**Wind-up tin walking robot**

**Who it is for**
- Specialist toy and museum shops, which sell it to adult collectors.
- Buyers want an old-fashioned tin robot that walks when it is wound and looks good on a shelf.
- The shops also repair what they sell.

**What it must do**
- Walk on a smooth table for at least 10 s and 80 mm on one winding.
- Stand by itself on a level shelf.
- Have arms that are set by hand to any angle and stay there.
- Survive 0.2 N m on the winding key, from a strong finger and thumb.
- Let a repairer reach the works and close the body again.

**Size and look**
- Stand in our gift box with the key in place: 170 mm high, 95 mm wide and 45 mm deep inside.
- Weigh no more than 100 g.
- Box-shaped head and body, with a face in relief.
- Black, with blue-green ears, arms and feet.

**Volume and cost**
- 2,000 a year.
- Factory cost of €45 each, and no more than €25,000 for tooling.

**Who makes it**
- A small sheet-metal and clockwork shop.
- Its presses are fed by hand, one stroke at a time, and it cannot print on flat sheet.
- Two people assemble everything at a bench.

The designer's answer:

**What the walk asks for**

I take 84 g as the working mass, so the toy weighs 0.82 N. Walking loads are tiny. The hand sets the strength: 0.2 N m on the key is over five times what the wound spring gives.

**1. Pins do the walking, and the legs stay still**

Swinging legs would need hips, and the toy would have to balance on one foot. The feet are 25.3 mm wide over their rounded corners, with centres 32 mm apart, so each inner corner is 3.4 mm from the middle. On one foot the toy falls inwards, and wider feet would soon meet.

Instead, a steel strip runs down inside each fixed leg. Its tip comes out of the sole, lifts that side and shoves it forward while the other foot stays down.

- The crankshaft has a 2 mm throw at each end, half a turn apart.
- Each pin slides in a fork 27.6 mm below the crankshaft, so its tip sweeps 4 × 48.6 / 27.6 = 7 mm fore and aft.
- The tip reaches 1.3 mm below the foot's lower edge. The body pivots about the other foot, so its middle gains at most half the sweep. I count on 3 mm a step.
- The sole's opening is 3.2 mm wide and the foot's upper slot 2 mm, so the slot leads the tip back clear of the sole's edges.

**2. One spring and two gear stages**

The mainspring is tempered strip, 5 × 0.2 mm with about 520 mm active. It gives 206,000 × 5 × 0.2³ / 12 × 2π / 520 = 8.3 N mm a turn, or 37 N mm after 4.5 turns.

| Axis | Needed | Available when wound |
|---|---|---|
| Main wheel | up to 11 N mm, estimated | 37 N mm |
| Crankshaft, 5:1 | 2.2 N mm | 7.4 N mm before losses |
| Escape shaft, 22.5:1 | enough to throw the pallet | 1.6 N mm before losses |

Some 3.1 to 3.5 turns are useful. At ten steps a turn that is 31 to 35 steps, or 93 to 105 mm.

**3. A swinging weight sets the pace**

Without a brake the spring would empty at once. A fan is simpler, but at 5.6 rev/s a 14 mm fan has a tip speed of 0.25 m/s, and its air drag is a few millionths of a newton. It would need another fast gear stage.

An 11-tooth star throws a pallet to and fro instead. A brass disc, 14 × 2 mm, gives the pallet its inertia. At the intended 0.25 rev/s of the main wheel, the useful turns last 12 to 14 s.

**4. The key winds through a ratchet**

A 12-tooth ratchet sits on the arbor and a click on the main wheel. The click rides over the teeth in winding and locks in running, so the key turns while the toy walks.

- The arbor's 2.4 mm square sees about 200 / (0.208 × 2.4³) = 70 MPa at 0.2 N m.
- The key's flat neck, 3.6 × 1 mm, sees 200 × 3.5 / 3.6 = 194 MPa in shear. That is just under the yield of S355 in shear, about 205 MPa, so the key is not made of the softer sheet steel used for the body. Sheet 0.03 mm too thin uses up that margin, so the neck must be made wider.

**5. The motor frame also stiffens the body**

Two 0.5 mm plates stand 14 mm apart and carry all shafts in oiled holes. They reach to 0.2 mm from chest and back, so a thumb on the lower body meets the plates before it dents the sheet far. A 0.5 mm steel channel across the floor holds the plates, both forks and both legs.

**6. A thin painted body, closed by tabs**

Printed tinplate is the traditional way, but this shop cannot print sheet. I use DC01, painted after forming. It is soft enough to draw, and each piece has one colour, so no masking is needed.

The body has about 26,600 mm² of sheet: 42 g at 0.2 mm. At 0.3 mm it gains 21 g, and the toy's 105 g would break the mass limit.

Tabs about 3 mm wide, folded through slots, replace screws and welds. The €45 aim decides this, and also that each left and right pair is one shape.

**7. Arms held by friction**

One 1.6 mm rod crosses the body. A spring at each shoulder presses the arm outwards with 7.2 N. At a friction of 0.15 that holds 0.15 × 7.2 × 1.5 × 2 = 3.2 N mm, against about 0.4 N mm from a level arm. A brass tube on the rod keeps the springs from pushing the body's walls in.

The key's stem passes 36.4 mm from the shoulder's axis. Arms of 57 mm would reach 20.6 mm too far, and the left one could go all round only with the key out. Both arms are therefore 35 mm long, hand included.

**Making 2,000 a year**

The tooling limit rules out blanking dies. Blanks are laser-cut, and only shapes that cannot be folded get a forming tool.

- **Cut and folded, DC01:** torso front, back and floor, head back, leg channels and covers, hands, motor plates and base. Simple folds keep the tools cheap.
- **Drawn, DC01:** face, neck, ears, shoulder cap, arm shells, feet and spring barrel. They need rounded edges and trimmed rims.
- **Cut flat:** soles, walking pins and pallet in DC01; ratchet and click in hardened C45; escape wheel and pallet weight in brass; click spring in spring steel.
- **Cut to length:** shoulder rod, its tube and the arbor's spacer sleeve.
- **Pressed and rolled:** the key, from one S355 blank.
- **Turned:** arbor, shafts, pillars and click stud. The crankshaft is S235, as its ends are bent cold.
- **Hobbed:** a C45 main wheel, a brass second wheel, and the pinions on their shafts.
- **Coiled:** mainspring and shoulder springs.
- **Bought:** eight M1.6 washers and three 1 mm rivets.

There are no cables or hoses.

**Assembly**

1. Build the arbor with wheel, ratchet, barrel and spring; press the other wheels, the pallet and its weight onto their shafts.
2. Stand shafts and pillars in one plate, add the other, rivet the pillars and fit the base.
3. Crank both ends of the crankshaft in one die. Hang the pins, add washers and flatten the tips.
4. Add floor, legs, feet and soles, and fold their tabs.
5. Close the torso, lower it over the motor and tab it to the floor.
6. Thread tube, rod, springs and arms; crimp the tube onto the rod, flatten the rod's ends and close the arms.
7. Build the head on the shoulder cap and tab the cap to the torso.
8. Push on the key, wind it and try the walk.

For service, pull off the key, open four tabs under the floor and lift away torso, arms and head together. The arbor ends 0.7 mm inside the wall, so it does not catch.

**Check against the brief**

- **Gift box:** met; 150 of 170 mm high, 83 of 95 mm wide with the key, 35 of 45 mm deep with the arms down.
- **Mass, 100 g:** 84 g by estimate (body sheet 42, motor frame 13, works and pins 21, key, hands and shoulder parts 8); to be tested on the scales.
- **10 s and 80 mm:** to be tested; I expect 12 to 14 s and 93 to 105 mm. Friction at the pallet and under the tips decides it; if it falls short, the weight must be heavier or the throw longer.
- **Standing:** to be tested. If the toy stops with a pin out, it leans on that pin; whether its weight then stays between pin and other foot must be worked out.
- **Arms at any angle:** met by the sums, with the key in place. The corners of the hand swing 35.1 mm from the shoulder's axis and pass the key's stem by 1.3 mm. At a friction of 0.15 the shoulder holds eight times what a level arm needs.
- **0.2 N m on the key:** to be tested, with the key's neck made wider. The key's rolled socket has an open seam that may spread, and must then be brazed. With the spring fully wound, the key can also pull the eye in the spring's annealed end with up to 200 / 2.65 = 75 N; whether the eye tears is still to be calculated. Forced backwards, key and wound spring together put (200 + 37) / 10 = 24 N on the crank pinion's teeth, close to yield, so the main wheel must be thicker.
- **Repair:** the works can be reached, but their frame is riveted, so a broken mainspring means drilling out rivets. The buyer must say whether that will do, or the pillars need screws. How often a tab can be refolded is to be tested. Paint may crack at the folds and need touching up.
- **Look:** met but for the hands, which are nickel like the key and not blue-green, so the buyer must be asked; the relief is pressed into the face, and colours change only at joints. The arms are short for the body, so their look on a shelf is still to be judged.
- **Cost and tooling:** not costed against €45 and €25,000; prices for parts and tools, and two people's bench time for 2,000 a year, are needed before release. Laser-cut blanks, shared left and right shapes and tabs serve both aims.

design.py (build123d, millimetres) builds the pieces and their assembly, and ends with product, the parts list, where each made piece names the folder of its shop programs. Its other words: bodies: what moves as one, the first standing still; joins: how the copies of a body hold; joints: a tree, each at 0 in the pose drawn; loose: taken away before the rest moves; loops: pins that close a linkage; couples: gears, screws, belts and cables; followers: pushed along until they touch; springs: their two ends; order: each copy with the way it comes from, and how far; show: about six seconds of the product at work; along: threaded on before the wire is fixed; pushed: stays until it is moved on; bends: pressed aside as the other moves; in_place: wound, tied or threaded where it sits; yearly: how many are made in a year; spec: the ratings, loads, sizes and flows of such a product; drives: what moves each axis; balances: it walks, flies, swims or balances. Part 1 of 2:

FILE: design.py
"""Wind-up tin robot: a pin walker with a spring motor, and arms that are posed by hand."""

from math import acos, asin, atan, atan2, cos, degrees, pi, radians, sin, sqrt, tan

from build123d import *


TIN = 0.2
BEND_R = 0.6  # inside, at the corners of a shell
FOLD_R = TIN / 2  # inside, at tabs and lips
LAP = 0.05  # play under a lip
CUT_PLAY = 0.2  # in an opening that is cut or punched
TAB_W, TAB_L, TAB_CORNER = 3, 2, 0.7
SLOT_L, SLOT_W = 3.3, 0.5
NOTCH = TIN + 0.15  # depth of a slot that is open to the edge
CUP_TABS = 4  # round the rim of neck and ears

# Feet
FOOT_W, FOOT_L, FOOT_H, TOE_W = 26, 35, 6.5, 12.5
TOE_R, FLANK_R, FOOT_EDGE_R = 2.5, 5, 0.6
WELT_H, WELT_STEP, FOOT_TAPER = 2, 0.8, 0.5
SOLE_TOP = 2.3
PIN_WAY = (2, 13.5)
SOLE_WAY = (PIN_WAY[0] + 1.2, PIN_WAY[1])  # the pin's tip rises out of the sole, and the foot's narrower slot leads it back clear of the edges

# Legs
LEG_X, LEG_W, LEG_D = 16, 7.5, 17
LEG_TAB_Y, ANKLE_W = 5.3, 4.6
LEG_LIPS = ((0.1, 4.5), (8.5, 31))  # from and to, above the foot
LEG_LIP_L, LEG_RELIEFS, LEG_RELIEF_D = 2.6, ((4.5, 8.5), (31, 36.5)), 1.5
LEG_CLASP_Z = 39

# Torso
TORSO_W, TORSO_D, TORSO_H, TORSO_Z = 41, 30, 63, 49
LEG_H = TORSO_Z - TIN - FOOT_H
FLOOR_TAB_X, CAP_TAB_X = 7.7, 6.7
BACK_TABS_Z = (13, TORSO_H - 13)
FLOOR_LIP_W, FLOOR_LIP_H = 25, 3.2
KEY_HOLE = 5.5

# Shoulder cap and neck
CAP_Z, CAP_H, CAP_SKIRT, CAP_INSET, CAP_BRIM = TORSO_Z + TORSO_H, 4, 1.3, 0.5, 0.15
CAP_TOP_W, CAP_TOP_D, CAP_TOP_R, CAP_CORNER_R, CAP_EDGE_R = 22, 20, 2.5, 1.4, 0.8
CAP_SLOPE = degrees(atan((CAP_H - CAP_SKIRT) / (TORSO_D / 2 - CAP_INSET - CAP_TOP_D / 2)))
NECK_D, NECK_H, NECK_EDGE_R = 18, 2.5, 0.7
NECK_TAB_Y, CAP_HOLE = 4.5, 12  # the head's tabs are folded through this hole

# Head; heights are from its underside
HEAD_W, HEAD_D, HEAD_H, HEAD_Z = 25, 20, 31.5, CAP_Z + CAP_H + NECK_H
HEAD_CORNER_R, HEAD_TAB_X, HEAD_FLAP_W, HEAD_FLAP_H = 0.8, 6, 13, 2.5
CHIN_SLOT_Z, CROWN_LIP = 1.3, 1
EAR_D, EAR_H, EAR_EDGE_R, EAR_Z = 11, 2.5, 1.2, 18
BROW = dict(x=6.4, z=26, length=8.8, width=2.4, height=0.45)
EYE = dict(x=6.1, z=20.5, length=7.6, width=5, height=0.4)
MOUTH = dict(x=0, z=5.3, length=11.2, width=5.1, height=0.55)
RELIEF_SLOPE, RELIEF_R = 40, 0.3
NOSE_BASE_Z, NOSE_TIP_Z, NOSE_W, NOSE_H = 10, 20, 5.8, 1.4

# Arms; lengths are from the shoulder's axis, thicknesses from the inner face
SHOULDER_Z, SHOULDER_GAP = 105, 6
ARM_X = TORSO_W / 2 + SHOULDER_GAP
ARM_TOP, ELBOW, ELBOW_L, WRIST = 6.5, 9, 3, 24  # short enough for the hand to swing past the key's stem
UPPER_D, FORE_D, UPPER_T, FORE_T = 11, 8, 9, 6.5
ARM_CORNER_R, ARM_EDGE_R, TRAY_H, TRAY_EDGE_R = 2, 1.1, 3, 0.8
ARM_NEST = TIN + CUT_PLAY
ARM_RIM = 0.36  # the outer shell stands in the inner one, centred by the round of its floor
ARM_TABS = ((UPPER_D, -2), (FORE_D, -14.5))
HAND_T, HAND_L, HAND_W, HAND_NECK, CLAW_GAP, CLAW_DEPTH = 1, 11, 10, 3.4, 4, 7
TANG_L, TRAY_SLOT_H, WRIST_NOTCH = 9.5, 0.9, (HAND_NECK + CUT_PLAY, TRAY_H + HAND_T)
ROD_D = 1.6
ROD_HOLE = ROD_D + CUT_PLAY
TUBE_D, TUBE_L, CRIMP_D, CRIMP_L = 3, TORSO_W - 2 * (TIN + LAP), 1.4, 2
FLAT_W, FLAT_T, FLAT_L = 2.85, 0.75, 1.6  # a wire's end, squeezed flat
WASHER_D, WASHER_BORE, WASHER_T = 4, 1.7, 0.3
COIL_D, COIL_WIRE, COIL_TURNS, COIL_FREE = 3, 0.4, 5, 7.9  # 7 N as fitted: 3 N mm of friction against the 0.4 of a level arm
COIL_FITTED = SHOULDER_GAP - 2 * WASHER_T
ROD_END = ARM_X + TIN + WASHER_T

# Key; lengths are from the robot's middle
ARBOR_AT, KEY_ANGLE = Vector(-3.5, 66.5), -32
KEY_D, KEY_T, KEY_NECK_W, KEY_THROAT, KEY_NECK, KEY_END = 4.5, 1, 3.6, 28, 32, 47.5
BOW_W, BOW_NOTCH_W, BOW_NOTCH_D = 18, 6, 3.2
SQUARE, SQUARE_FROM, SQUARE_L, SQUARE_POINT = 2.4, 13.6, 6, 0.7
SOCKET, SOCKET_R, SOCKET_MOUTH, KEY_SEAM = KEY_D - 2 * KEY_T, 0.5, 3.5, 0.1

# Motor frame; places are (y, z), lengths along the shafts are from the robot's middle
PLATE_T, PLATE_X, PLATE_H, PLATE_CORNER_R, PLATE_SLANT = 0.5, 7, 42, 2.5, 6.5
PLATE_D = TORSO_D - 2 * (TIN + CUT_PLAY)  # the plates centre the motor, and back chest and back against a thumb
PLATE_Z, SHAFT_SHOULDER = TORSO_Z + PLATE_T, PLATE_X - 0.12
SHAFT_END = PLATE_X + 2.5  # the pivots stand upright in a nest while the frame is closed
OIL_WINDOWS, OIL_WINDOW_D = ((-7, 80), (9.5, 74)), 6
BASE_D, BASE_H, BASE_WINDOW, TANG_Y, TANG_SLOT_W = 24, 3, (10, 15), 6, 1
BASE_W = 2 * LEG_X + LEG_W - TIN - SLOT_W
PILLAR_D, PILLAR_Z, PILLAR_HOLE, PILLAR_HEAD, PEEN_H = 2.5, 83, 1.5, 2.2, 0.35
PLAY, GRIP = 0.08, 0.04  # off a running shaft, and on a pressed one before it is knurled
CHAMFER, POINT, SEAT_LEAD, SHOULDER_W = 0.1, 0.5, 0.6, 0.2  # on pressed bores, on shaft ends, the cone before a seat, and beside a pivot
RIVET_D, RIVET_HOLE, RIVET_HEAD, RIVET_HEAD_H = 1, 1.1, 1.75, 0.6

# Gear train: (teeth, profile shift, taken off the tips). Both pinions are alike, with lands of 0.2
MODULE, PRESSURE_ANGLE, BACKLASH, WHEEL_T = 0.4, 20, 0.04, 0.8
MAIN_WHEEL, SECOND_WHEEL, PINION = (50, -0.3, 0), (45, -0.3, 0), (10, 0.3, 0.06)
TO_CRANK, TO_ESCAPE, TO_PALLET, PALLET_REACH = 60, 125, 15, 9  # bearings from shaft to shaft
CRANK_AT = ARBOR_AT + Vector(MODULE * (MAIN_WHEEL[0] + PINION[0]) / 2, 0).rotate(Axis.Z, TO_CRANK)
ESCAPE_AT = CRANK_AT + Vector(MODULE * (SECOND_WHEEL[0] + PINION[0]) / 2, 0).rotate(Axis.Z, TO_ESCAPE)
PALLET_AT = ESCAPE_AT + Vector(PALLET_REACH, 0).rotate(Axis.Z, TO_PALLET)
PINION_FROM, SECOND_X, ESCAPE_TEETH_FROM, ESCAPE_X = -0.4, 3, 2.5, 4.5
SEAT, WHEEL_SEAT, PIVOT_HOLE = 2, 3, 1.5  # bores of what is pressed on, and bearings of the two fast shafts

# Arbor, mainspring and ratchet
ARBOR_HOLE, CORE_D, WHEEL_BORE, RATCHET_FLATS = 3, 6, 4.2, 3
HOOK_FLAT, HOOK_W, EYE_D, EYE_Y, SPRING_TIP_Y = 2.5, 1.2, 2, 0.85, -1.6  # across the core's flat, from the hook's nose
RATCHET_X, RATCHET_T, RATCHET_TEETH, RATCHET_R, RATCHET_ROOT_R, SLEEVE_D, SLEEVE_BORE = 0.9, 1, 12, 4, 3.2, 4, 3.2
SLEEVE_L = SHAFT_SHOULDER - RATCHET_X - RATCHET_T
SPRING_W, SPRING_T, SPRING_X, WINDING_TURNS = 5, 0.2, -4.25, 4.5  # the coils close on the arbor after so many turns, at 1250 MPa
SPRING_R, SPRING_PITCH, SPRING_HALF_TURNS, SPRING_KNEE_R = 3.2, 0.55, 25, 1.2
SPRING_TAIL, LOOP_LAP, LOOP_GAP = 11, 3.6, 0.02
SPRING_RADII = [SPRING_R + k * SPRING_PITCH / 2 for k in range(SPRING_HALF_TURNS)]
SPRING_SEAT = HOOK_FLAT + LAP + SPRING_T / 2
SPRING_LEAD = degrees(acos((SPRING_SEAT - SPRING_KNEE_R) / (SPRING_R - SPRING_KNEE_R)))
SPRING_INNER_L = (SPRING_R - SPRING_KNEE_R) * sin(radians(SPRING_LEAD)) - SPRING_TIP_Y
LOOP_R = (PILLAR_D + SPRING_T) / 2 + 2 * LAP
LOOP_BACK_R = LOOP_R - SPRING_T - LOOP_GAP
TAIL_X = -SPRING_RADII[-1]
LOOP_RIVET_AT = Vector(TAIL_X - (SPRING_T + LOOP_GAP) / 2, LOOP_R + LOOP_BACK_R + LOOP_LAP / 2 - SPRING_TAIL)
SPRING_ANGLE = KEY_ANGLE + 90 + SPRING_LEAD
LOOP_AT = ARBOR_AT + Vector(TAIL_X - LOOP_R, -SPRING_TAIL).rotate(Axis.Z, SPRING_ANGLE)
PILLARS = [LOOP_AT, *(Vector(side * (PLATE_D / 2 - PLATE_CORNER_R), PILLAR_Z) for side in (-1, 1))]
BARREL_D, BARREL_H, BARREL_EDGE_R, BARREL_HOLE, BARREL_GATE, BARREL_TABS = 20.4, 5.8, 0.7, 6.5, (7.6, 5.5), 3
BARREL_ANGLE = SPRING_ANGLE + degrees(asin(BARREL_GATE[0] / BARREL_D))
CLICK_AT, CLICK_EYE_R, CLICK_BORE, CLICK_BACK, CLICK_BLUNT, CLICK_GAP = Vector(RATCHET_R, 5), 1.7, 2, 4.4, 0.2, 0.03
STUD_HEAD, STUD_HEAD_H, STUD_HOLE, STUD_PEEN = 3, 0.4, 1.3, 1.9
LEAF_T, LEAF_W, LEAF_R, LEAF_NOSE_Y, LEAF_PRESS, LEAF_RIVETS, LEAF_PAD = 0.4, 0.4, 6.5, 1.5, 0.35, (150, 190), 3.2

# Escapement. The tips move straight in and out on blunt teeth, so neither wedges under a friction of 0.7
STAR_TEETH, STAR_R, STAR_ROOT_R, STAR_CORNER_R, STAR_T = 11, 7, 5.3, 0.2, 1
PALLET_T, PALLET_SPAN, PALLET_TIP_AT, PALLET_TIP_W, PALLET_ARM_W, PALLET_HUB_R = 1.2, 2.5 * 360 / STAR_TEETH, 6.9, 0.8, 1.2, 1.7
STAFF_D, WEIGHT_D, WEIGHT_T = 3, 14, 2

# Cranks and walking pins
CRANKSHAFT_HOLE, THROW, CRANK_BEND_R = 2.2, 2, 3
PIN_X, PIN_T, PIN_W, PIN_EYE_D, PIN_BORE, PIN_OUT = 15.5, 0.8, 2.5, 4.4, 1.7, 1.3
GUIDE_AT, GUIDE_PLAY, GUIDE_FLARE = Vector(1.5, TORSO_Z + PLATE_T / 2), 0.3, 0.8
PIN_L = CRANK_AT.Y - THROW + PIN_OUT
CRANK_BEND = acos(1 - THROW / 2 / CRANK_BEND_R)
CRANK_FACE = PIN_X - PIN_T / 2 - LAP
CRANK_PIN_END = PIN_X + PIN_T / 2 + WASHER_T + 0.1

X, Y, Z = Vector(1, 0, 0), Vector(0, 1, 0), Vector(0, 0, 1)
SIDES = (1, -1)
UP = (Align.CENTER, Align.CENTER, Align.MIN)


# Features that many pieces share. bent=False gives a piece as it comes to assembly, with straight tabs and plain ends.
def polar(r, angle):
    return Vector(r, 0).rotate(Axis.Z, angle)


def band(edges, t):
    """The section of a strip t thick, about a middle line of straights and arcs."""
    sides = [[[e @ u + (e % u).cross(Z) * off for u in (0, 0.5, 1)] for e in edges] for off in (t / 2, -t / 2)]
    with BuildSketch(mode=Mode.PRIVATE) as section:
        with BuildLine():
            for side in sides:
                for edge, (a, middle, b) in zip(edges, side):
                    Line(a, b) if edge.geom_type == GeomType.LINE else ThreePointArc(a, middle, b)
            Line(sides[0][0][0], sides[1][0][0])
            Line(sides[0][-1][-1], sides[1][-1][-1])
        make_face()
    return section.face()


def strip(plane, path, width, t=TIN, r=FOLD_R, corner=0, opened=0):
    """Bent sheet whose middle follows path on plane, to inside radius r. Its last corners may be opened out, and its tip rounded."""
    points, r = [Vector(p) for p in path], r + t / 2
    for _ in range(opened):
        a, b, c = points[-3:]
        turn = radians(abs((b - a).get_angle(c - b)))
        points[-2:] = [b + (b - a).normalized() * ((c - b).length - r * (2 * tan(turn / 2) - turn))]
    edges, here = [], points[0]
    for a, b, c in zip(points, points[1:], points[2:]):
        come, go = (b - a).normalized(), (c - b).normalized()
        back = r * tan(radians(abs(come.get_angle(go))) / 2)
        if (b - come * back - here).length > 1e-6:
            edges.append(Edge.make_line(here, b - come * back))
        here = b + go * back
        edges.append(Edge.make_tangent_arc(b - come * back, come, here))
    edges.append(Edge.make_line(here, points[-1]))
    with BuildPart(mode=Mode.PRIVATE) as sheet:
        extrude(plane * band(edges, t), width / 2, both=True)
        if corner:
            tip = sheet.faces().sort_by(lambda f: (f.center() - plane.from_local_coords(points[-1])).length)[0]
            fillet(tip.edges().sort_by(SortBy.LENGTH)[:2], corner)
    return sheet.part


def across(origin, x, y):
    return Plane(origin=origin, x_dir=x, z_dir=x.cross(y))


def tab(root, out, over, bent, through=TIN, t=TIN, angle=90):
    """A tab that leaves an edge at root, passes through what it holds, and is folded over it."""
    knee = Vector(through + t / 2, 0)
    return strip(across(root, out, over), [(0, 0), knee, knee + polar(TAB_L, angle)], TAB_W, t, t / 2, TAB_CORNER, opened=not bent)


def lip(root, out, over, reach, length, width):
    """A flange that is folded round the edge of a neighbour, which lies reach beyond root."""
    knee = reach + LAP + TIN / 2
    return strip(across(root, out, over), [(0, 0), (knee, 0), (knee, length)], width, corner=TAB_CORNER)


def cup_form(d, h, edge_r, inset=0, drop=0):
    """The outside of a round cup, or its inside at an inset; drop lengthens the wall for the draw."""
    with BuildPart(mode=Mode.PRIVATE) as form:
        with Locations((0, 0, -drop)):
            Cylinder(d / 2 - inset, h - inset + drop, align=UP)
        fillet(form.edges().sort_by(Axis.Z)[-1], edge_r - inset)
    return form.part


def cup_tab(d, bent, through=TIN):
    """A tab on the rim of a round cup, at +x."""
    r, knee, spread = (d - TIN) / 2, -through - TIN / 2, degrees(TAB_W / d) * 1.8
    length = TAB_L * (1 + TAB_L / 2 / r) if bent else TAB_L
    section = strip(Plane.XY, [(r, 0), (r, knee), (r - length, knee)], 1, opened=not bent).faces().sort_by(Axis.Z)[0]
    with BuildPart(mode=Mode.PRIVATE) as lug:
        revolve(Rot(0, 0, -spread / 2) * Plane.XZ.location * Pos(0, 0, 0.5) * section, Axis.Z, spread)
    return lug.part


def cup_slots(d, centre):
    """The slots for a cup's tabs; they are wider than others, as the tabs are curved."""
    size = (SLOT_W + 0.2, SLOT_L)
    return [(tuple(Vector(centre) + polar((d - TIN) / 2 - 0.1, k * 360 / CUP_TABS))[:2], size[::-1] if k % 2 else size) for k in range(CUP_TABS)]


def turned(steps, start):
    """A shaft along z from start, through cylinders (diameter, to) and cones (diameter, diameter, to)."""
    with BuildPart(mode=Mode.PRIVATE) as shaft:
        for *d, to in steps:
            with Locations((0, 0, start)):
                Cone(d[0] / 2, d[1] / 2, to - start, align=UP) if d[1:] else Cylinder(d[0] / 2, to - start, align=UP)
            start = to
    return shaft.part


def pointed(steps, start, first=POINT, last=POINT):
    """The same steps, with a lead-in on each end."""
    (d0, _), (d1, end) = steps[0], steps[-1]
    return [(d0 - 2 * first, d0, start + first), *steps[:-1], (d1, end - last), (d1, d1 - 2 * last, end)]


def press_bore(d, low, high):
    """A bore that goes onto its seat with its low end first, which is countersunk."""
    return turned([(d + 2 * CHAMFER, d, low + CHAMFER), (d, high)], low)


def wire_end(plane, bent):
    """The end of a wire beyond its washer."""
    with BuildPart(mode=Mode.PRIVATE) as end:
        with BuildSketch(plane):
            SlotOverall(FLAT_W, FLAT_T) if bent else Circle(ROD_D / 2)
        extrude(amount=FLAT_L)
    return end.part


def peen(d, head, bent):
    """Diameter and length of a rivet's tail beyond its sheet."""
    return (head, PEEN_H) if bent else (d, PEEN_H * (head / d) ** 2)


def tip_d(gear):
    teeth, shift, topping = gear
    return MODULE * (teeth + 2 + 2 * shift) - 2 * topping


def gear_outline(gear):
    """Involute teeth, the first on +x."""
    teeth, shift, topping = gear
    pitch_r, alpha = MODULE * teeth / 2, radians(PRESSURE_ANGLE)
    base_r, tip_r = pitch_r * cos(alpha), tip_d(gear) / 2
    root_r = tip_r + topping - 2.25 * MODULE
    thick = MODULE * (pi / 2 + 2 * shift * tan(alpha)) - BACKLASH

    def half(r):
        roll = acos(min(base_r / r, 1))
        return degrees(thick / 2 / pitch_r + tan(alpha) - alpha - tan(roll) + roll)

    low = max(base_r, root_r)
    radii = (low, (low + tip_r) / 2, tip_r)
    with BuildSketch(mode=Mode.PRIVATE) as outline:
        with BuildLine():
            for k in range(teeth):
                at, step = k * 360 / teeth, 360 / teeth
                for side in SIDES:
                    ThreePointArc(*(polar(r, at + side * half(r)) for r in radii))
                    if low > root_r:
                        Line(polar(root_r, at + side * half(low)), polar(low, at + side * half(low)))
                ThreePointArc(*(polar(tip_r, at + side * half(tip_r)) for side in (-1, 0, 1)))
                ThreePointArc(*(polar(root_r, at + a) for a in (half(low), step / 2, step - half(low))))
        make_face()
    return outline.sketch


# Feet and legs. A leg's outer wall is at +x.
def foot_outline(inset):
    with BuildSketch(mode=Mode.PRIVATE) as outline:
        half = [(TOE_W / 2, -FOOT_L / 2), (FOOT_W / 2, 0), (TOE_W / 2, FOOT_L / 2)]
        Polygon(*half, *((-x, -y) for x, y in half), align=None)
        fillet(outline.vertices().filter_by(lambda v: abs(v.Y) < 1), FLANK_R)
        fillet(outline.vertices().filter_by(lambda v: abs(v.Y) > FOOT_L / 2 - 0.01), TOE_R)
        if inset:
            offset(amount=-inset)
    return outline.face()


def foot_form(inset=0, drop=0):
    """The outside of a foot, or its inside at an inset."""
    taper = degrees(atan(FOOT_TAPER / (FOOT_H - WELT_H - WELT_STEP)))
    welt = WELT_H - inset * tan(radians(45 / 2))
    step = WELT_H + WELT_STEP - inset * sin(radians((45 + taper) / 2)) / cos(radians((45 - taper) / 2))
    with BuildPart(mode=Mode.PRIVATE) as form:
        extrude(Pos(0, 0, -drop) * foot_outline(inset), welt + drop, dir=Z)
        extrude(form.faces().sort_by(Axis.Z)[-1], step - welt, taper=45)
        extrude(form.faces().sort_by(Axis.Z)[-1], FOOT_H - inset - step, taper=taper)
        for z, r in ((welt, FOOT_EDGE_R - inset), (step, FOOT_EDGE_R + inset), (FOOT_H - inset, FOOT_EDGE_R + TIN - inset)):
            fillet(form.edges().filter_by(Plane.XY).filter_by_position(Axis.Z, z - 0.01, z + 0.01), r)
    return form.part


FOOT_OPENINGS, SOLE_OPENINGS = (
    [((PIN_X - LEG_X, 0), way), *(((sx * (LEG_W - TIN) / 2, sy * LEG_TAB_Y), (SLOT_W, length)) for sx in SIDES for sy in SIDES)]
    for way, length in ((PIN_WAY, ANKLE_W + SLOT_L - TAB_W), (SOLE_WAY, SLOT_L)))


def ankle(x, y, over, bent):
    """A tongue that goes through the foot, stands on the sole, and ends in a tab under it."""
    drop = FOOT_H - SOLE_TOP
    return [openings([((x, y), (TIN, ANKLE_W))], -drop, 0), tab((x, y, -drop), -Z, over, bent, angle=80)]


def hip_tab(x, y, over, bent):
    """A tab that goes through the torso's floor and the motor's base, and is folded onto the base."""
    return tab((x, y, LEG_H), Z, over, bent, TIN + PLATE_T)


def openings(places, low, high):
    """Rectangular punches along z, each ((x, y), (width, depth))."""
    with BuildPart(mode=Mode.PRIVATE) as punches:
        with BuildSketch(Plane.XY.offset(low)):
            for at, size in places:
                with Locations(at):
                    Rectangle(*size)
        extrude(amount=high - low)
    return punches.part


def make_foot():
    with BuildPart() as foot:
        add(foot_form())
        add(foot_form(TIN, 1), mode=Mode.SUBTRACT)
        add(openings(FOOT_OPENINGS, 0, FOOT_H), mode=Mode.SUBTRACT)
    return foot.part


def make_sole():
    with BuildPart() as sole:  # it is drawn up against the foot's step
        extrude(foot_outline(SOLE_TOP - WELT_H + TIN * sqrt(2)), TIN, dir=Z)
        add(openings(SOLE_OPENINGS, 0, TIN), mode=Mode.SUBTRACT)
    return sole.part


def make_leg_channel(bent=True):
    outer, inner, wall = (LEG_W - TIN) / 2, TIN - LEG_W / 2, (LEG_D - TIN) / 2
    with BuildPart() as channel:
        add(strip(Plane.XY.offset(LEG_H / 2), [(inner, -wall), (outer, -wall), (outer, wall), (inner, wall)], LEG_H, r=BEND_R / 2))
        for side in SIDES:
            add(hip_tab(outer, side * LEG_TAB_Y, -X, bent))
            add(hip_tab(0, side * wall, -Y * side, bent))
            add(tab((inner, side * wall, LEG_CLASP_Z), -X, -Y * side, bent))
            add(ankle(outer, side * LEG_TAB_Y, -X, bent))
    return channel.part


def make_leg_cover(bent=True):
    middle, edge = (TIN - LEG_W) / 2, LEG_D / 2 - FOLD_R
    with BuildPart() as cover:
        with BuildSketch(Plane.YZ.offset(-LEG_W / 2)):
            Rectangle(2 * edge, LEG_H, align=(Align.CENTER, Align.MIN))
            for side in SIDES:
                for low, high in LEG_RELIEFS:
                    with Locations((side * edge, (low + high) / 2)):
                        RectangleRounded(2 * LEG_RELIEF_D, high - low, LEG_RELIEF_D - 0.1, mode=Mode.SUBTRACT)
                with Locations((side * LEG_D / 2, LEG_CLASP_Z)):
                    Rectangle(2 * NOTCH, SLOT_L, mode=Mode.SUBTRACT)
        extrude(amount=TIN)
        for side in SIDES:
            for low, high in LEG_LIPS:
                add(lip((middle, side * edge, (low + high) / 2), Y * side, X, FOLD_R, LEG_LIP_L, high - low - 0.2))
            add(hip_tab(middle, side * LEG_TAB_Y, X, bent))
            add(ankle(middle, side * LEG_TAB_Y, X, bent))
    return cover.part


# Torso. The origin is the middle of its lower edge.
def wall_tabs(side, bent):
    """The tabs of the front (side -1) or the back into floor and cap."""
    y, slope = side * (TORSO_D - TIN) / 2, radians(CAP_SLOPE)
    rise = CAP_SKIRT - (CAP_INSET - TIN / 2) * tan(slope) + TIN / 2 / cos(slope) - TIN / 2
    return [*(tab((s * FLOOR_TAB_X, y, 0), -Z, -Y * side, bent) for s in SIDES),
            *(tab((s * CAP_TAB_X, y, TORSO_H), Z, -Y * side, bent, rise, angle=90 - CAP_SLOPE) for s in SIDES)]


def make_torso_front(bent=True):
    wall, front, rear = (TORSO_W - TIN) / 2, (TIN - TORSO_D) / 2, TORSO_D / 2 - TIN
    with BuildPart() as shell:
        add(strip(Plane.XY.offset(TORSO_H / 2), [(-wall, rear), (-wall, front), (wall, front), (wall, rear)], TORSO_H, r=BEND_R))
        with Locations(Plane.YZ * Pos(0, SHOULDER_Z - TORSO_Z)):
            Cylinder(ROD_HOLE / 2, 2 * TORSO_W, mode=Mode.SUBTRACT)
        with Locations(Plane.YZ * Pos(ARBOR_AT.X, ARBOR_AT.Y - TORSO_Z, wall)):
            Cylinder(KEY_HOLE / 2, 1, mode=Mode.SUBTRACT)
        add(wall_tabs(-1, bent))
        add([tab((side * wall, rear, z), Y, -X * side, bent) for side in SIDES for z in BACK_TABS_Z])
    return shell.part


def make_torso_back(bent=True):
    with BuildPart() as back:
        with BuildSketch(Plane.XZ.offset(-TORSO_D / 2)):
            Rectangle(TORSO_W, TORSO_H, align=(Align.CENTER, Align.MIN))
            with Locations([(side * TORSO_W / 2, z) for side in SIDES for z in BACK_TABS_Z]):
                Rectangle(2 * NOTCH, SLOT_L, mode=Mode.SUBTRACT)
        extrude(amount=TIN)
        add(wall_tabs(1, bent))
    return back.part


PAIRS = [(sx, sy) for sx in SIDES for sy in SIDES]
HIP_SLOTS = [*(((sx * LEG_X, sy * (LEG_D - TIN) / 2), (SLOT_L, SLOT_W)) for sx, sy in PAIRS),
             *(((sx * (LEG_X + wall * (LEG_W - TIN) / 2), sy * LEG_TAB_Y), (SLOT_W, SLOT_L)) for sx, sy in PAIRS for wall in SIDES)]
TANG_PLACES = [(sx * (PLATE_X + PLATE_T / 2), sy * TANG_Y) for sx, sy in PAIRS]


def make_torso_floor():
    edge = TORSO_D / 2 - FOLD_R
    slots = [*(((sx * FLOOR_TAB_X, sy * TORSO_D / 2), (SLOT_L, 2 * NOTCH)) for sx, sy in PAIRS), *HIP_SLOTS,
             *((at, (TANG_SLOT_W, SLOT_L)) for at in TANG_PLACES), *(((side * PIN_X, 0), PIN_WAY) for side in SIDES)]
    with BuildPart() as floor:
        with BuildSketch():
            RectangleRounded(TORSO_W, 2 * edge, BEND_R)
        extrude(amount=-TIN)
        add([lip((0, side * edge, -TIN / 2), Y * side, Z, FOLD_R, FLOOR_LIP_H, FLOOR_LIP_W) for side in SIDES])
        add(openings(slots, -1, 2 * TIN), mode=Mode.SUBTRACT)
    return floor.part


def cap_form(inset=0, brim=CAP_BRIM):
    """The outside of the shoulder cap with its brim, or its inside at an inset."""
    w, d, slope = TORSO_W - 2 * CAP_INSET, TORSO_D - 2 * CAP_INSET, radians(CAP_SLOPE)
    skirt, top, draw_in = CAP_SKIRT - inset * tan(pi / 4 - slope / 2), CAP_H - inset, 2 * inset * tan(slope / 2)
    side_slope = atan((CAP_H - CAP_SKIRT) / ((w - CAP_TOP_W) / 2))
    with BuildPart(mode=Mode.PRIVATE) as form:
        with BuildSketch(Plane.XY.offset(skirt)):
            RectangleRounded(w - 2 * inset, d - 2 * inset, CAP_CORNER_R - inset)
        with BuildSketch(Plane.XY.offset(top)):
            RectangleRounded(CAP_TOP_W - 2 * inset * tan(side_slope / 2), CAP_TOP_D - draw_in, CAP_TOP_R - draw_in / 2)
        loft(ruled=True)
        extrude(form.faces().sort_by(Axis.Z)[0], skirt)
        with BuildSketch(Plane.XY.offset(TIN - inset)):
            RectangleRounded(TORSO_W + 2 * (brim + inset), TORSO_D + 2 * (brim + inset), CAP_CORNER_R + brim + inset)
        extrude(amount=-TIN)
        for z, r in ((top, CAP_EDGE_R - inset), (skirt, CAP_EDGE_R - inset)):
            fillet(form.edges().filter_by(Plane.XY).filter_by_position(Axis.Z, z - 0.01, z + 0.01), r)
        fillet(form.faces().filter_by(Plane.XY).sort_by(Axis.Z)[1].inner_wires()[0].edges(), TIN + inset)
    return form.part


NECK_SLOTS = cup_slots(NECK_D, (0, 0))
CAP_NOTCHES = [((sx * CAP_TAB_X, sy * (TORSO_D / 2 + CAP_BRIM)), (SLOT_L + 0.5, 2 * (CAP_BRIM + TIN + LAP))) for sx in SIDES for sy in SIDES]
HEAD_SLOTS = [((0, side * NECK_TAB_Y), (SLOT_L, SLOT_W)) for side in SIDES]


def make_shoulder_cap():
    with BuildPart() as cap:
        add(cap_form())
        add(cap_form(TIN), mode=Mode.SUBTRACT)
        add(openings(CAP_NOTCHES + NECK_SLOTS, -1, CAP_H + 1), mode=Mode.SUBTRACT)
        Cylinder(CAP_HOLE / 2, CAP_H + 1, align=UP, mode=Mode.SUBTRACT)
    return cap.part


def make_neck(bent=True):
    with BuildPart() as neck:
        add(cup_form(NECK_D, NECK_H, NECK_EDGE_R))
        add(cup_form(NECK_D, NECK_H, NECK_EDGE_R, TIN), mode=Mode.SUBTRACT)
        add(openings(HEAD_SLOTS, 0, NECK_H), mode=Mode.SUBTRACT)
        with PolarLocations(0, CUP_TABS):
            add(cup_tab(NECK_D, bent))
    return neck.part


# Head. The origin is the middle of its underside.
EAR_SLOTS = cup_slots(EAR_D, (0, EAR_Z))


def face_form(inset=0, beyond=0):
    """The outside of the face and the head's sides, or the inside at an inset; beyond adds stock above, below and behind for the die."""
    front, slope = Plane.XZ.offset(HEAD_D / 2 - inset), radians(RELIEF_SLOPE)
    shrink = 2 * inset * tan(slope / 2)
    nose_r = (NOSE_W**2 / 4 + NOSE_H**2) / 2 / NOSE_H
    with BuildPart(mode=Mode.PRIVATE) as form:
        with BuildSketch(front):
            with Locations((0, HEAD_H / 2)):
                Rectangle(HEAD_W - 2 * inset, HEAD_H - 2 * TIN + 2 * beyond)
        extrude(amount=inset + TIN - HEAD_D - beyond)
        fillet(form.edges().filter_by(Axis.Z).group_by(Axis.Y)[0], HEAD_CORNER_R + TIN - inset)
        for relief in (BROW, EYE, MOUTH):
            for x in {relief["x"], -relief["x"]}:
                with BuildSketch(front):
                    with Locations((x, relief["z"])):
                        RectangleRounded(relief["length"] - shrink, relief["width"] - shrink, 1.05 - shrink / 2)
                extrude(amount=relief["height"], taper=90 - RELIEF_SLOPE)
        for face in form.faces().filter_by(Plane.XZ).filter_by(lambda f: f.center().Y < front.origin.Y - 0.1):
            fillet(form.edges().filter_by(lambda e: any(e.is_same(k) for k in face.edges())), RELIEF_R + TIN - inset)
        for z, r, proud in ((NOSE_BASE_Z - 1 + inset / 2, nose_r + 1, -0.1), (NOSE_BASE_Z + inset / 2, nose_r, NOSE_H), (NOSE_TIP_Z, 0.7, -0.05)):
            with BuildSketch(Plane.XY.offset(z)):
                with Locations(Location((0, r - proud - HEAD_D / 2), 90)):
                    Circle(r - inset)
        loft(ruled=True)
    return form.part


def make_head_face(bent=True):
    wall, rear = (HEAD_W - TIN) / 2, HEAD_D / 2 - TIN
    with BuildPart() as face:
        add(face_form())
        add(face_form(TIN, 1), mode=Mode.SUBTRACT)
        chamfer(face.edges().filter_by(Axis.X).group_by(Axis.Y)[-1], BEND_R / 2)
        with Locations(Plane.YZ):
            add(openings(EAR_SLOTS, -HEAD_W, HEAD_W), mode=Mode.SUBTRACT)
        with Locations(Plane.XZ):
            add(openings([((0, CHIN_SLOT_Z), (SLOT_L, SLOT_W))], 0, HEAD_D), mode=Mode.SUBTRACT)
        for side in SIDES:
            add(tab((side * HEAD_TAB_X, (TIN - HEAD_D) / 2, HEAD_H - TIN), Z, Y, bent))
            add(tab((side * wall, rear, HEAD_H / 2), Y, -X * side, bent))
    return face.part


def make_head_back(bent=True):
    front, back, low, high, edge = -HEAD_D / 2, (HEAD_D - TIN) / 2, TIN / 2, HEAD_H - TIN / 2, HEAD_W / 2 - FOLD_R
    chin, flap_y = front - LAP - TIN / 2, HEAD_D / 2 - 1.5 - HEAD_FLAP_W / 2
    with BuildPart() as box:
        add(strip(Plane.YZ, [(front, low), (back, low), (back, high), (front, high)], 2 * edge, r=BEND_R / 2))
        add(openings([((side * HEAD_TAB_X, front), (SLOT_L, 2 * NOTCH)) for side in SIDES], HEAD_H / 2, HEAD_H), mode=Mode.SUBTRACT)
        brow, corner = front - FOLD_R - TIN / 2, HEAD_W / 2 - HEAD_CORNER_R - TIN
        ends = sorted(side * x for side in SIDES for x in (HEAD_TAB_X - SLOT_L / 2, HEAD_TAB_X + SLOT_L / 2, corner))
        for a, b in zip(ends[::2], ends[1::2]):  # the crown is seamed over the face, beside its tabs
            add(strip(Plane.YZ.offset((a + b) / 2), [(front, high), (brow, high), (brow, HEAD_H - CROWN_LIP)], b - a, opened=not bent))
        add(openings([((0, front), (TAB_W + 1, 1))], 0, TIN), mode=Mode.SUBTRACT)
        add(strip(Plane.YZ, [(front + 0.5, low), (chin, low), (chin, CHIN_SLOT_Z), (front + 0.6, CHIN_SLOT_Z)], TAB_W, opened=0 if bent else 2))
        for side in SIDES:
            with Locations((side * HEAD_W / 2, back, HEAD_H / 2)):
                Box(2 * NOTCH, 1, SLOT_L, mode=Mode.SUBTRACT)
            add(lip((side * edge, flap_y, high), X * side, -Z, FOLD_R, HEAD_FLAP_H, HEAD_FLAP_W))
            add(lip((side * edge, flap_y, low), X * side, Z, FOLD_R, HEAD_FLAP_H, HEAD_FLAP_W))
            add(openings([((0, side * (NECK_TAB_Y - 1)), (TAB_W + 1, 3.6))], 0, TIN), mode=Mode.SUBTRACT)  # lanced for the tabs into the neck
            path = [(NECK_TAB_Y + 0.8, low), (NECK_TAB_Y, low), (NECK_TAB_Y, -1.5 * TIN), (NECK_TAB_Y + TAB_L, -1.5 * TIN)]
            add(strip(across((0, 0, 0), Y * side, Z), path, TAB_W, corner=TAB_CORNER, opened=not bent))
    return box.part


def make_ear(bent=True):
    with BuildPart() as ear:
        add(cup_form(EAR_D, EAR_H, EAR_EDGE_R))
        add(cup_form(EAR_D, EAR_H, EAR_EDGE_R, TIN), mode=Mode.SUBTRACT)
        with PolarLocations(0, CUP_TABS):
            add(cup_tab(EAR_D, bent))
    return ear.part


# Arms. The shoulder's axis is z, pointing away from the torso, and the hand is toward -y.
def arm_outline(inset):
    half = [(FORE_D / 2, -WRIST), (FORE_D / 2, -ELBOW - ELBOW_L + 0.5), (UPPER_D / 2, -ELBOW - 0.5), (UPPER_D / 2, ARM_TOP)]
    with BuildSketch(mode=Mode.PRIVATE) as outline:
        Polygon(*half, *((-x, y) for x, y in reversed(half)), align=None)
        fillet(outline.vertices(), ARM_CORNER_R)
        if inset:
            offset(amount=-inset)
    return outline.face()


def tray_form(inset=0, beyond=0):
    """The outside of the inner arm shell, or its inside at an inset."""
    with BuildPart(mode=Mode.PRIVATE) as form:
        extrude(Pos(0, 0, inset) * arm_outline(inset), TRAY_H - inset + beyond, dir=Z)
        fillet(form.edges().group_by(Axis.Z)[0], TRAY_EDGE_R - inset)
    return form.part


def arm_form(inset=0, drop=0):
    """The outside of the outer arm shell, or its inside at an inset."""
    rim = ARM_RIM - drop
    crown = [(-WRIST - 1, FORE_T), (-ELBOW - ELBOW_L - 0.3, FORE_T), (-ELBOW + 0.3, UPPER_T), (ARM_TOP + 1, UPPER_T)]
    with BuildPart(mode=Mode.PRIVATE) as form:
        extrude(Pos(0, 0, rim) * arm_outline(ARM_NEST + inset), UPPER_T + 1 - rim, dir=Z)
        with BuildSketch(Plane.YZ) as above:
            Polygon(*crown, (ARM_TOP + 1, 2 * UPPER_T), (-WRIST - 1, 2 * UPPER_T), align=None)
            fillet(above.vertices().filter_by(lambda v: -WRIST < v.X < 0), 2 * ARM_CORNER_R)
            if inset:
                offset(amount=inset)
        extrude(amount=UPPER_D, both=True, mode=Mode.SUBTRACT)
        fillet(form.edges().filter_by(lambda e: e.bounding_box().min.Z > TRAY_H and abs((e % 0.5).X) < 0.99 or abs(e.center().Y + ELBOW) > 2 * ELBOW_L and e.bounding_box().min.Z > TRAY_H), ARM_EDGE_R - inset)
    return form.part


TRAY_SLOTS = [((side * depth / 2, y), (2 * TRAY_SLOT_H, SLOT_L)) for depth, y in ARM_TABS for side in SIDES]


def make_inner_arm():
    with BuildPart() as tray:
        add(tray_form())
        add(tray_form(TIN, 1), mode=Mode.SUBTRACT)
        Cylinder(ROD_HOLE / 2, 1, mode=Mode.SUBTRACT)
        add(openings(TRAY_SLOTS, -1, TRAY_SLOT_H), mode=Mode.SUBTRACT)
    return tray.part


def arm_tabs(bent):
    return [tab((side * (depth / 2 - ARM_NEST - TIN / 2), y, ARM_RIM), -Z, -X * side, bent, ARM_RIM) for depth, y in ARM_TABS for side in SIDES]


def make_outer_arm(bent=True):
    with BuildPart() as shell:
        add(arm_form())
        add(arm_form(TIN, 1), mode=Mode.SUBTRACT)
        add(openings([((0, -WRIST), (WRIST_NOTCH[0], 2))], 0, WRIST_NOTCH[1]), mode=Mode.SUBTRACT)
        add(arm_tabs(bent))
    return shell.part


def make_hand():
    """Its origin is on the wrist's end, and the claw points to -y."""
    wall, middle, crown, heel = ARM_NEST + TIN + LAP, HAND_T / 2, FORE_T - TIN - TRAY_H - HAND_T / 2, 2.8
    hump = [(heel, middle), (heel + 0.8, middle), (heel + 0.8 + crown - middle, crown), (TANG_L, crown), (TANG_L, TIN - TRAY_H)]
    with BuildPart() as hand:
        with BuildSketch() as claw:
            with BuildLine():
                Polyline((0, -HAND_L + CLAW_DEPTH), (0, heel), (FORE_D / 2 - 1.2, heel), (FORE_D / 2 - 1.2, wall + 0.9), (HAND_NECK / 2 + 0.4, wall),
                         (HAND_NECK / 2, wall), (HAND_NECK / 2, -LAP), (HAND_NECK / 2 + 0.7, -LAP))
                ThreePointArc((HAND_NECK / 2 + 0.7, -LAP), (HAND_W / 2, -HAND_L / 2), (CLAW_GAP / 2 + 1.7, -HAND_L + 0.6))
                ThreePointArc((CLAW_GAP / 2 + 1.7, -HAND_L + 0.6), (CLAW_GAP / 2 + 0.7, -HAND_L), (CLAW_GAP / 2, -HAND_L + 0.9))
                Line((CLAW_GAP / 2, -HAND_L + 0.9), (CLAW_GAP / 2, -HAND_L + CLAW_DEPTH - CLAW_GAP / 2))
                RadiusArc((CLAW_GAP / 2, -HAND_L + CLAW_DEPTH - CLAW_GAP / 2), (0, -HAND_L + CLAW_DEPTH), -CLAW_GAP / 2)
            make_face()
            mirror(about=Plane.YZ)
        extrude(amount=HAND_T)
        add(strip(Plane.YZ, hump, HAND_NECK, HAND_T, HAND_T / 2))  # the tang is clamped between the outer shell's crown and the inner one's floor
    return hand.part


def make_shoulder_rod(bent=True):
    with BuildPart() as rod:
        Cylinder(ROD_D / 2, 2 * ROD_END)
        add([wire_end(Plane((0, 0, side * ROD_END), X, Z * side), bent) for side in SIDES])
        if bent:  # the tube's crimp sinks into it
            with Locations((0, 0, -CRIMP_L / 2)):
                add(ring(TUBE_D, CRIMP_D, CRIMP_L), mode=Mode.SUBTRACT)
    return rod.part


def ring(d, bore, length):
    with BuildPart(mode=Mode.PRIVATE) as part:
        Cylinder(d / 2, length, align=UP)
        Cylinder(bore / 2, length, align=UP, mode=Mode.SUBTRACT)
    return part.part


def make_shoulder_tube(bent=True):
    """It keeps the torso's walls apart against the springs, and their grip on its ends keeps the rod from turning."""
    with BuildPart() as tube:
        with Locations((0, 0, -TUBE_L / 2)):
            add(ring(TUBE_D, ROD_HOLE, TUBE_L))
        if bent:
            Cylinder(TUBE_D, CRIMP_L, mode=Mode.SUBTRACT)
            with Locations((0, 0, -CRIMP_L / 2)):
                add(ring(sqrt(TUBE_D**2 - ROD_HOLE**2 + CRIMP_D**2), CRIMP_D, CRIMP_L))
    return tube.part


def make_shoulder_spring():
    return ring(COIL_D, COIL_D - 2 * COIL_WIRE, COIL_FITTED)


def make_washer():
    return ring(WASHER_D, WASHER_BORE, WASHER_T)


def rivet(grip):
    with BuildPart(mode=Mode.PRIVATE) as part:
        with BuildSketch(Plane.XZ):
            with BuildLine():
                r, head = RIVET_D / 2, RIVET_HEAD / 2
                Polyline((head, 0), (r, 0), (r, -grip), (head, -grip))
                TangentArc((0, RIVET_HEAD_H), (head, 0), tangent=X)
                TangentArc((0, -grip - RIVET_HEAD_H), (head, -grip), tangent=X)
                Line((0, RIVET_HEAD_H), (0, -grip - RIVET_HEAD_H))
            make_face()
        revolve(axis=Axis.Z)
    return part.part


def make_loop_rivet():
    return rivet(2 * SPRING_T + LOOP_GAP)


def make_spring_rivet():
    return rivet(WHEEL_T + LEAF_T)


# Key and motor. Round pieces lie along z, at their distance from the robot's middle.
def bow_outline():
    """It lies flat, along x."""
    neck, half, notch = KEY_NECK_W / 2, BOW_W / 2, BOW_NOTCH_W / 2
    with BuildSketch(mode=Mode.PRIVATE) as outline:
        with BuildLine():
            Polyline((KEY_END - BOW_NOTCH_D, 0), (KEY_NECK, 0), (KEY_NECK, neck))
            waist = JernArc((KEY_NECK, neck), X, 2, 52)
            flare = PolarLine(waist @ 1, 5, 52)
            lobe = JernArc(flare @ 1, flare % 1, (half - (flare @ 1).Y) / (1 - cos(radians(52))), -52)
            crest = JernArc(lobe @ 1, X, 9, -25)
            tip = JernArc(crest @ 1, crest % 1, ((crest @ 1).Y - notch) / (1 + cos(radians(25))), -155)
            Polyline(tip @ 1, (KEY_END - BOW_NOTCH_D, notch), (KEY_END - BOW_NOTCH_D, 0))
        make_face()
        mirror(about=Plane.XZ)
    return outline.face()


def throat_lines():
    """The sheet's middle at even steps along the key's throat, as (z, line): it opens from a half round into the flat neck."""
    r, lines = (KEY_D - KEY_T) / 2, []
    for k, curl in enumerate((1, 0.85, 0.5, 0.15, 0)):
        half, rise = KEY_NECK_W / 2 + (r - KEY_NECK_W / 2) * curl, r * curl
        line = Edge.make_three_point_arc((0, -half), (-rise, 0), (0, half)) if curl else Edge.make_line((0, -half), (0, half))
        lines.append((KEY_THROAT + (KEY_NECK - KEY_THROAT) * k / 4, line))
    return lines


KEY_FLAP = pi * (KEY_D - KEY_T) / 4 - KEY_SEAM / 2

def make_key(rolled=True):
    """One blank. Its stem is pressed to a U, and rolled shut over a mandrel whose square end forms the socket."""
    with BuildPart() as key:
        with BuildSketch(Plane.XY.offset(SQUARE_FROM)):
            Circle(KEY_D / 2)
            if rolled:
                Circle(SOCKET / 2, mode=Mode.SUBTRACT)
                Rectangle(KEY_D, KEY_SEAM, align=(Align.MIN, Align.CENTER), mode=Mode.SUBTRACT)
            else:
                Rectangle(KEY_FLAP, KEY_D, align=(Align.MIN, Align.CENTER))
                Circle(SOCKET / 2, mode=Mode.SUBTRACT)
                Rectangle(KEY_D, SOCKET, align=(Align.MIN, Align.CENTER), mode=Mode.SUBTRACT)
        extrude(amount=KEY_THROAT - SQUARE_FROM)
        loft([Pos(0, 0, z) * band([line], KEY_T) for z, line in throat_lines()])
        extrude(Plane((0, 0, 0), Z, -X) * bow_outline(), KEY_T / 2, both=True)
        if rolled:  # the socket for the arbor's square, with its flared mouth
            with BuildSketch(Plane.XY.offset(SQUARE_FROM)):
                RectangleRounded(SOCKET, SOCKET, SOCKET_R)
            extrude(amount=SQUARE_L + 0.5, mode=Mode.SUBTRACT)
            with Locations((0, 0, SQUARE_FROM)):
                Cone(SOCKET_MOUTH / 2, 0, SOCKET_MOUTH / 2, align=UP, mode=Mode.SUBTRACT)
    return key.part


PLATE_HOLES = [(ARBOR_AT, ARBOR_HOLE), (CRANK_AT, CRANKSHAFT_HOLE), (ESCAPE_AT, PIVOT_HOLE), (PALLET_AT, PIVOT_HOLE), *((at, PILLAR_HOLE) for at in PILLARS)]


def make_motor_plate(bent=True):
    """It lies flat, with the middle of its lower edge at the origin. Its slanted corners clear the base's flanges and lead the torso on."""
    with BuildPart() as plate:
        with BuildSketch() as outline:
            Rectangle(PLATE_D, PLATE_H, align=(Align.CENTER, Align.MIN))
            chamfer(outline.vertices(), PLATE_SLANT)
            fillet(outline.vertices().filter_by(lambda v: v.Y > 0.1), PLATE_CORNER_R)
            for at, d in (*PLATE_HOLES, *((Vector(at), OIL_WINDOW_D) for at in OIL_WINDOWS)):
                with Locations(at - Y * PLATE_Z):
                    Circle(d / 2, mode=Mode.SUBTRACT)
            with Locations(ARBOR_AT - Y * PLATE_Z), PolarLocations((BARREL_D - TIN) / 2 - 0.1, BARREL_TABS, BARREL_ANGLE):
                Rectangle(SLOT_W + 0.1, SLOT_L, mode=Mode.SUBTRACT)
        extrude(amount=PLATE_T)
        add([tab((side * TANG_Y, 0, PLATE_T / 2), -Y, Z, bent, PLATE_T + TIN, PLATE_T) for side in SIDES])
    return plate.part


def make_motor_base():
    """A channel across the torso's floor, which carries the motor and both legs. Its two forks are the walking pins' fulcrums."""
    wall, fork, mouth, root = (BASE_D - PLATE_T) / 2, (PIN_W + GUIDE_PLAY) / 2, BASE_W / 2, PIN_X - PIN_T / 2 - GUIDE_PLAY
    jaw = [(root, fork), (mouth - 2 * GUIDE_FLARE, fork), (mouth, fork + GUIDE_FLARE)]
    with BuildPart() as base:
        add(strip(Plane.YZ, [(-wall, BASE_H), (-wall, PLATE_T / 2), (wall, PLATE_T / 2), (wall, BASE_H)], BASE_W, PLATE_T, PLATE_T))
        add(openings([*HIP_SLOTS, *((at, (PLATE_T + CUT_PLAY, TAB_W + CUT_PLAY)) for at in TANG_PLACES)], 0, PLATE_T), mode=Mode.SUBTRACT)
        with BuildSketch():
            with Locations((0, GUIDE_AT.X)):
                Polygon(*((x, -y) for x, y in jaw), *reversed(jaw), align=None)
            mirror(about=Plane.YZ)
            RectangleRounded(*BASE_WINDOW, PLATE_CORNER_R)
        extrude(amount=PLATE_T, mode=Mode.SUBTRACT)
    return base.part


def pillar_steps(bent):
    spigot, outside, shoulder = PILLAR_HOLE - 0.05, PLATE_X + PLATE_T, PILLAR_HOLE + 2 * SHOULDER_W
    d, length = peen(spigot, PILLAR_HEAD, bent)
    end = outside + length + (0 if bent else POINT / 2)
    steps = [(d, -outside), (spigot, -PLATE_X), (shoulder, PILLAR_D, SEAT_LEAD - PLATE_X), (PILLAR_D, PLATE_X), (spigot, outside), (d, end)]
    return steps if bent else pointed(steps, -end), -end


def make_pillar(bent=True):
    return turned(*pillar_steps(bent))  # its cone leads into the mainspring's loop


ARBOR_STEPS = pointed([(ARBOR_HOLE - PLAY, -SHAFT_SHOULDER), (CORE_D, 0), (WHEEL_BORE - PLAY, RATCHET_X + RATCHET_T), (ARBOR_HOLE - PLAY, SQUARE_FROM + SQUARE_L)],
                      -SHAFT_END, last=SQUARE_POINT)


def make_arbor():
    with BuildPart() as arbor:
        add(turned(ARBOR_STEPS, -SHAFT_END))
        with BuildSketch(Plane.XY.offset(SQUARE_FROM)):  # the key's square
            Circle(CORE_D)
            Rectangle(SQUARE, SQUARE, mode=Mode.SUBTRACT)
        extrude(amount=SQUARE_L, mode=Mode.SUBTRACT)
        with BuildSketch(Plane.XY.offset(RATCHET_X)):
            Circle(CORE_D)
            Rectangle(RATCHET_FLATS, CORE_D, mode=Mode.SUBTRACT)
        extrude(amount=RATCHET_T, mode=Mode.SUBTRACT)
        # A flat on the core leaves the spring's hook standing. Its nose pulls the eye; turned the wrong way, its sloping back lifts the eye off
        with BuildSketch(Plane((0, HOOK_FLAT, SPRING_X), -X, Y)):
            Rectangle(CORE_D, 2 * SPRING_W)
            with Locations((CORE_D / 2, 0)):
                SlotOverall(CORE_D, HOOK_W, mode=Mode.SUBTRACT)
        extrude(amount=CORE_D, mode=Mode.SUBTRACT)
    return arbor.part


def make_arbor_sleeve():
    return ring(SLEEVE_D, SLEEVE_BORE, SLEEVE_L)


SPRING_START, SPRING_HEADING = Vector(SPRING_SEAT, SPRING_TIP_Y).rotate(Axis.Z, -SPRING_LEAD), polar(1, 90 - SPRING_LEAD)


def make_mainspring():
    """Tempered strip, annealed for 20 at each end: an eye for the arbor's hook, and a loop round a pillar."""
    with BuildLine(mode=Mode.PRIVATE):  # as it lies when run down
        edges = [Line(SPRING_START, SPRING_START + SPRING_HEADING * SPRING_INNER_L)]
        for r, angle in ((SPRING_KNEE_R, SPRING_LEAD), *((r, 180) for r in SPRING_RADII)):
            edges.append(JernArc(edges[-1] @ 1, edges[-1] % 1, r, angle))
        edges.append(Line(edges[-1] @ 1, edges[-1] @ 1 + (edges[-1] % 1) * SPRING_TAIL))
        for r, angle in ((LOOP_R, -270), (LOOP_BACK_R, 90)):
            edges.append(JernArc(edges[-1] @ 1, edges[-1] % 1, r, angle))
        edges.append(Line(edges[-1] @ 1, edges[-1] @ 1 + (edges[-1] % 1) * LOOP_LAP))
    with BuildPart() as spring:
        extrude(band([e.edge() for e in edges], SPRING_T), SPRING_W / 2, both=True)
        with Locations(Rot(0, 0, -SPRING_LEAD) * Plane((SPRING_SEAT, EYE_Y, 0), Y, X).location):
            Cylinder(EYE_D / 2, 3 * SPRING_T, mode=Mode.SUBTRACT)
        with Locations(Plane(LOOP_RIVET_AT, Y, X)):
            Cylinder(RIVET_HOLE / 2, 3 * SPRING_T, mode=Mode.SUBTRACT)
    return spring.part


def barrel_gate():
    width, height = BARREL_GATE
    return openings([((-BARREL_D / 2, 0), (BARREL_D / 2, width))], 0, height)


def make_spring_barrel(bent=True):
    """A fixed cup that keeps the coils off the crankshaft, the wheels and the chest. The spring's tail leaves by the gate at -x."""
    with BuildPart() as barrel:
        add(cup_form(BARREL_D, BARREL_H, BARREL_EDGE_R))
        add(cup_form(BARREL_D, BARREL_H, BARREL_EDGE_R, TIN), mode=Mode.SUBTRACT)
        with PolarLocations(0, BARREL_TABS):
            add(cup_tab(BARREL_D, bent, PLATE_T))
        Cylinder(BARREL_HOLE / 2, BARREL_H, align=UP, mode=Mode.SUBTRACT)
        add(barrel_gate(), mode=Mode.SUBTRACT)
    return barrel.part


MAIN_WHEEL_HOLES = [(Vector(0, 0), WHEEL_BORE), (CLICK_AT, STUD_HOLE), *((polar(LEAF_R, a), RIVET_HOLE) for a in LEAF_RIVETS)]


def make_main_wheel():
    with BuildPart() as wheel:
        with BuildSketch():
            add(gear_outline(MAIN_WHEEL))
            for at, d in MAIN_WHEEL_HOLES:
                with Locations(at):
                    Circle(d / 2, mode=Mode.SUBTRACT)
        extrude(amount=WHEEL_T)
    return wheel.part


def make_second_wheel():
    with BuildPart() as wheel:
        extrude(gear_outline(SECOND_WHEEL), WHEEL_T, dir=Z)
        add(press_bore(WHEEL_SEAT, 0, WHEEL_T), mode=Mode.SUBTRACT)
    return wheel.part


def make_ratchet():
    with BuildPart() as ratchet:
        with BuildSketch():
            Polygon(*(polar(r, k * 360 / RATCHET_TEETH) for k in range(RATCHET_TEETH) for r in (RATCHET_R, RATCHET_ROOT_R)), align=None)
        extrude(amount=RATCHET_T)
        with BuildSketch():
            Circle((WHEEL_BORE - PLAY + CUT_PLAY) / 2)
            Rectangle(RATCHET_FLATS + CUT_PLAY, CORE_D, mode=Mode.INTERSECT)
        extrude(amount=RATCHET_T, mode=Mode.SUBTRACT)
    return ratchet.part


def make_click():
    """It is drawn about the arbor, with its tip against the tooth on +x; the tooth pushes inside the pivot, and so draws it in."""
    with BuildPart() as click:
        with BuildSketch():
            Polygon((RATCHET_ROOT_R + LAP, CLICK_BLUNT), (RATCHET_ROOT_R + CLICK_BLUNT, CLICK_GAP), (CLICK_BACK, CLICK_GAP), (CLICK_BACK, 2.5), (CLICK_AT.X + 1.2, CLICK_AT.Y - 1), CLICK_AT,
                    (RATCHET_ROOT_R, 3.8), polar(RATCHET_R + 2 * LAP, 360 / RATCHET_TEETH), align=None)
            with Locations(CLICK_AT):
                Circle(CLICK_EYE_R)
                Circle(CLICK_BORE / 2, mode=Mode.SUBTRACT)
        extrude(amount=RATCHET_T)
    return click.part


def stud_steps(bent):
    spigot, shoulder = STUD_HOLE - 0.05, RATCHET_X + RATCHET_T + 0.05
    d, length = peen(spigot, STUD_PEEN, bent)
    return [(d, 0), (spigot, WHEEL_T), (CLICK_BORE - PLAY, shoulder), (STUD_HEAD, shoulder + STUD_HEAD_H)], -length


def make_click_stud(bent=True):
    return turned(*stud_steps(bent))


def make_click_spring():
    """A flat leaf round the ratchet; its nose is drawn as far into the click as it is preloaded."""
    nose = degrees(asin(LEAF_NOSE_Y / LEAF_R))
    with BuildPart() as leaf:
        with BuildSketch():
            for start, end, width in ((LEAF_RIVETS[1], 360 + nose, LEAF_W), (*LEAF_RIVETS, LEAF_PAD)):
                SlotArc(Edge.make_three_point_arc(*(polar(LEAF_R, a) for a in (start, (start + end) / 2, end))), width)
            with Locations(((CLICK_BACK - LEAF_PRESS + polar(LEAF_R, nose).X + LEAF_W / 2) / 2, LEAF_NOSE_Y)):
                SlotOverall(polar(LEAF_R, nose).X + LEAF_W / 2 - CLICK_BACK + LEAF_PRESS, LEAF_W + 0.2)
            with Locations([polar(LEAF_R, a) for a in LEAF_RIVETS]):
                Circle(RIVET_HOLE / 2, mode=Mode.SUBTRACT)
        extrude(amount=LEAF_T)
    return leaf.part


PIVOT_D, SEAT_D, JOURNAL_D = PIVOT_HOLE - PLAY, SEAT + GRIP, CRANKSHAFT_HOLE - PLAY
CRANK_CONE = (JOURNAL_D - ROD_D) / 2
CRANK_FROM = CRANK_FACE - CRANK_CONE - 2 * CRANK_BEND_R * sin(CRANK_BEND)
CRANKSHAFT_BODY = [(JOURNAL_D, -SHAFT_SHOULDER), (CRANKSHAFT_HOLE + 2 * SHOULDER_W, PINION_FROM), (WHEEL_SEAT + GRIP, SHAFT_SHOULDER - SEAT_LEAD),
                   (WHEEL_SEAT + GRIP, CRANKSHAFT_HOLE + 2 * SHOULDER_W, SHAFT_SHOULDER)]


def crankshaft_steps():
    """The shaft as it is turned and put into the frame, with straight ends."""
    cone = CRANK_FROM + 2 * CRANK_BEND_R * CRANK_BEND
    end = cone + CRANK_CONE + CRANK_PIN_END - CRANK_FACE + FLAT_L + POINT / 2
    steps = [(ROD_D, -cone - CRANK_CONE), (ROD_D, JOURNAL_D, -cone), *CRANKSHAFT_BODY, (JOURNAL_D, cone), (JOURNAL_D, ROD_D, cone + CRANK_CONE), (ROD_D, end)]
    return pointed(steps, -end), -end


def crank():
    """The shaft's end at +z, cranked toward +x."""
    with BuildPart(mode=Mode.PRIVATE) as end:
        with BuildLine(Plane.XZ):
            middle = (THROW / 2, CRANK_FROM + CRANK_BEND_R * sin(CRANK_BEND))
            RadiusArc((0, CRANK_FROM), middle, CRANK_BEND_R)
            RadiusArc(middle, (THROW, CRANK_FACE - CRANK_CONE), -CRANK_BEND_R)
        with BuildSketch(Plane.XY.offset(CRANK_FROM)):
            Circle(JOURNAL_D / 2)
        sweep()
        with Locations((THROW, 0)):
            add(turned([(JOURNAL_D, ROD_D, CRANK_FACE), (ROD_D, CRANK_PIN_END)], CRANK_FACE - CRANK_CONE))
        add(wire_end(Plane((THROW, 0, CRANK_PIN_END), Y, Z), True))
    return end.part


def make_crankshaft(bent=True):
    """Once the frame is riveted, one die cranks both ends, so that they stand half a turn apart."""
    with BuildPart() as shaft:  # its pinion is cut on it
        if bent:
            add(turned([*CRANKSHAFT_BODY, (JOURNAL_D, CRANK_FROM)], -CRANK_FROM))
            with Locations(Rot(0, 0, 0), Rot(0, 180, 0)):
                add(crank())
        else:
            add(turned(*crankshaft_steps()))
        extrude(Pos(0, 0, PINION_FROM) * gear_outline(PINION), SECOND_X - PINION_FROM, dir=Z)
    return shaft.part


def make_walking_pin():
    """It hangs from its eye toward -y."""
    with BuildPart() as pin:
        with BuildSketch() as outline:
            Circle(PIN_EYE_D / 2)
            with Locations((0, -PIN_L / 2)):
                SlotOverall(PIN_L, PIN_W, rotation=90)
            fillet(outline.vertices().filter_by(lambda v: -PIN_EYE_D < v.Y < -0.1), 2)
            Circle(PIN_BORE / 2, mode=Mode.SUBTRACT)
        extrude(amount=PIN_T / 2, both=True)
    return pin.part


PIVOT_SHOULDER_D = PIVOT_HOLE + 2 * SHOULDER_W
SEAT_END = [(SEAT_D, SHAFT_SHOULDER - SEAT_LEAD), (SEAT_D, PIVOT_SHOULDER_D, SHAFT_SHOULDER), (PIVOT_D, SHAFT_END)]
PALLET_X, WEIGHT_X = ESCAPE_X - (PALLET_T - STAR_T) / 2, -1
ESCAPE_STEPS = pointed([(PIVOT_D, -SHAFT_SHOULDER), (SEAT_D + 0.2, ESCAPE_X), *SEAT_END], -SHAFT_END)
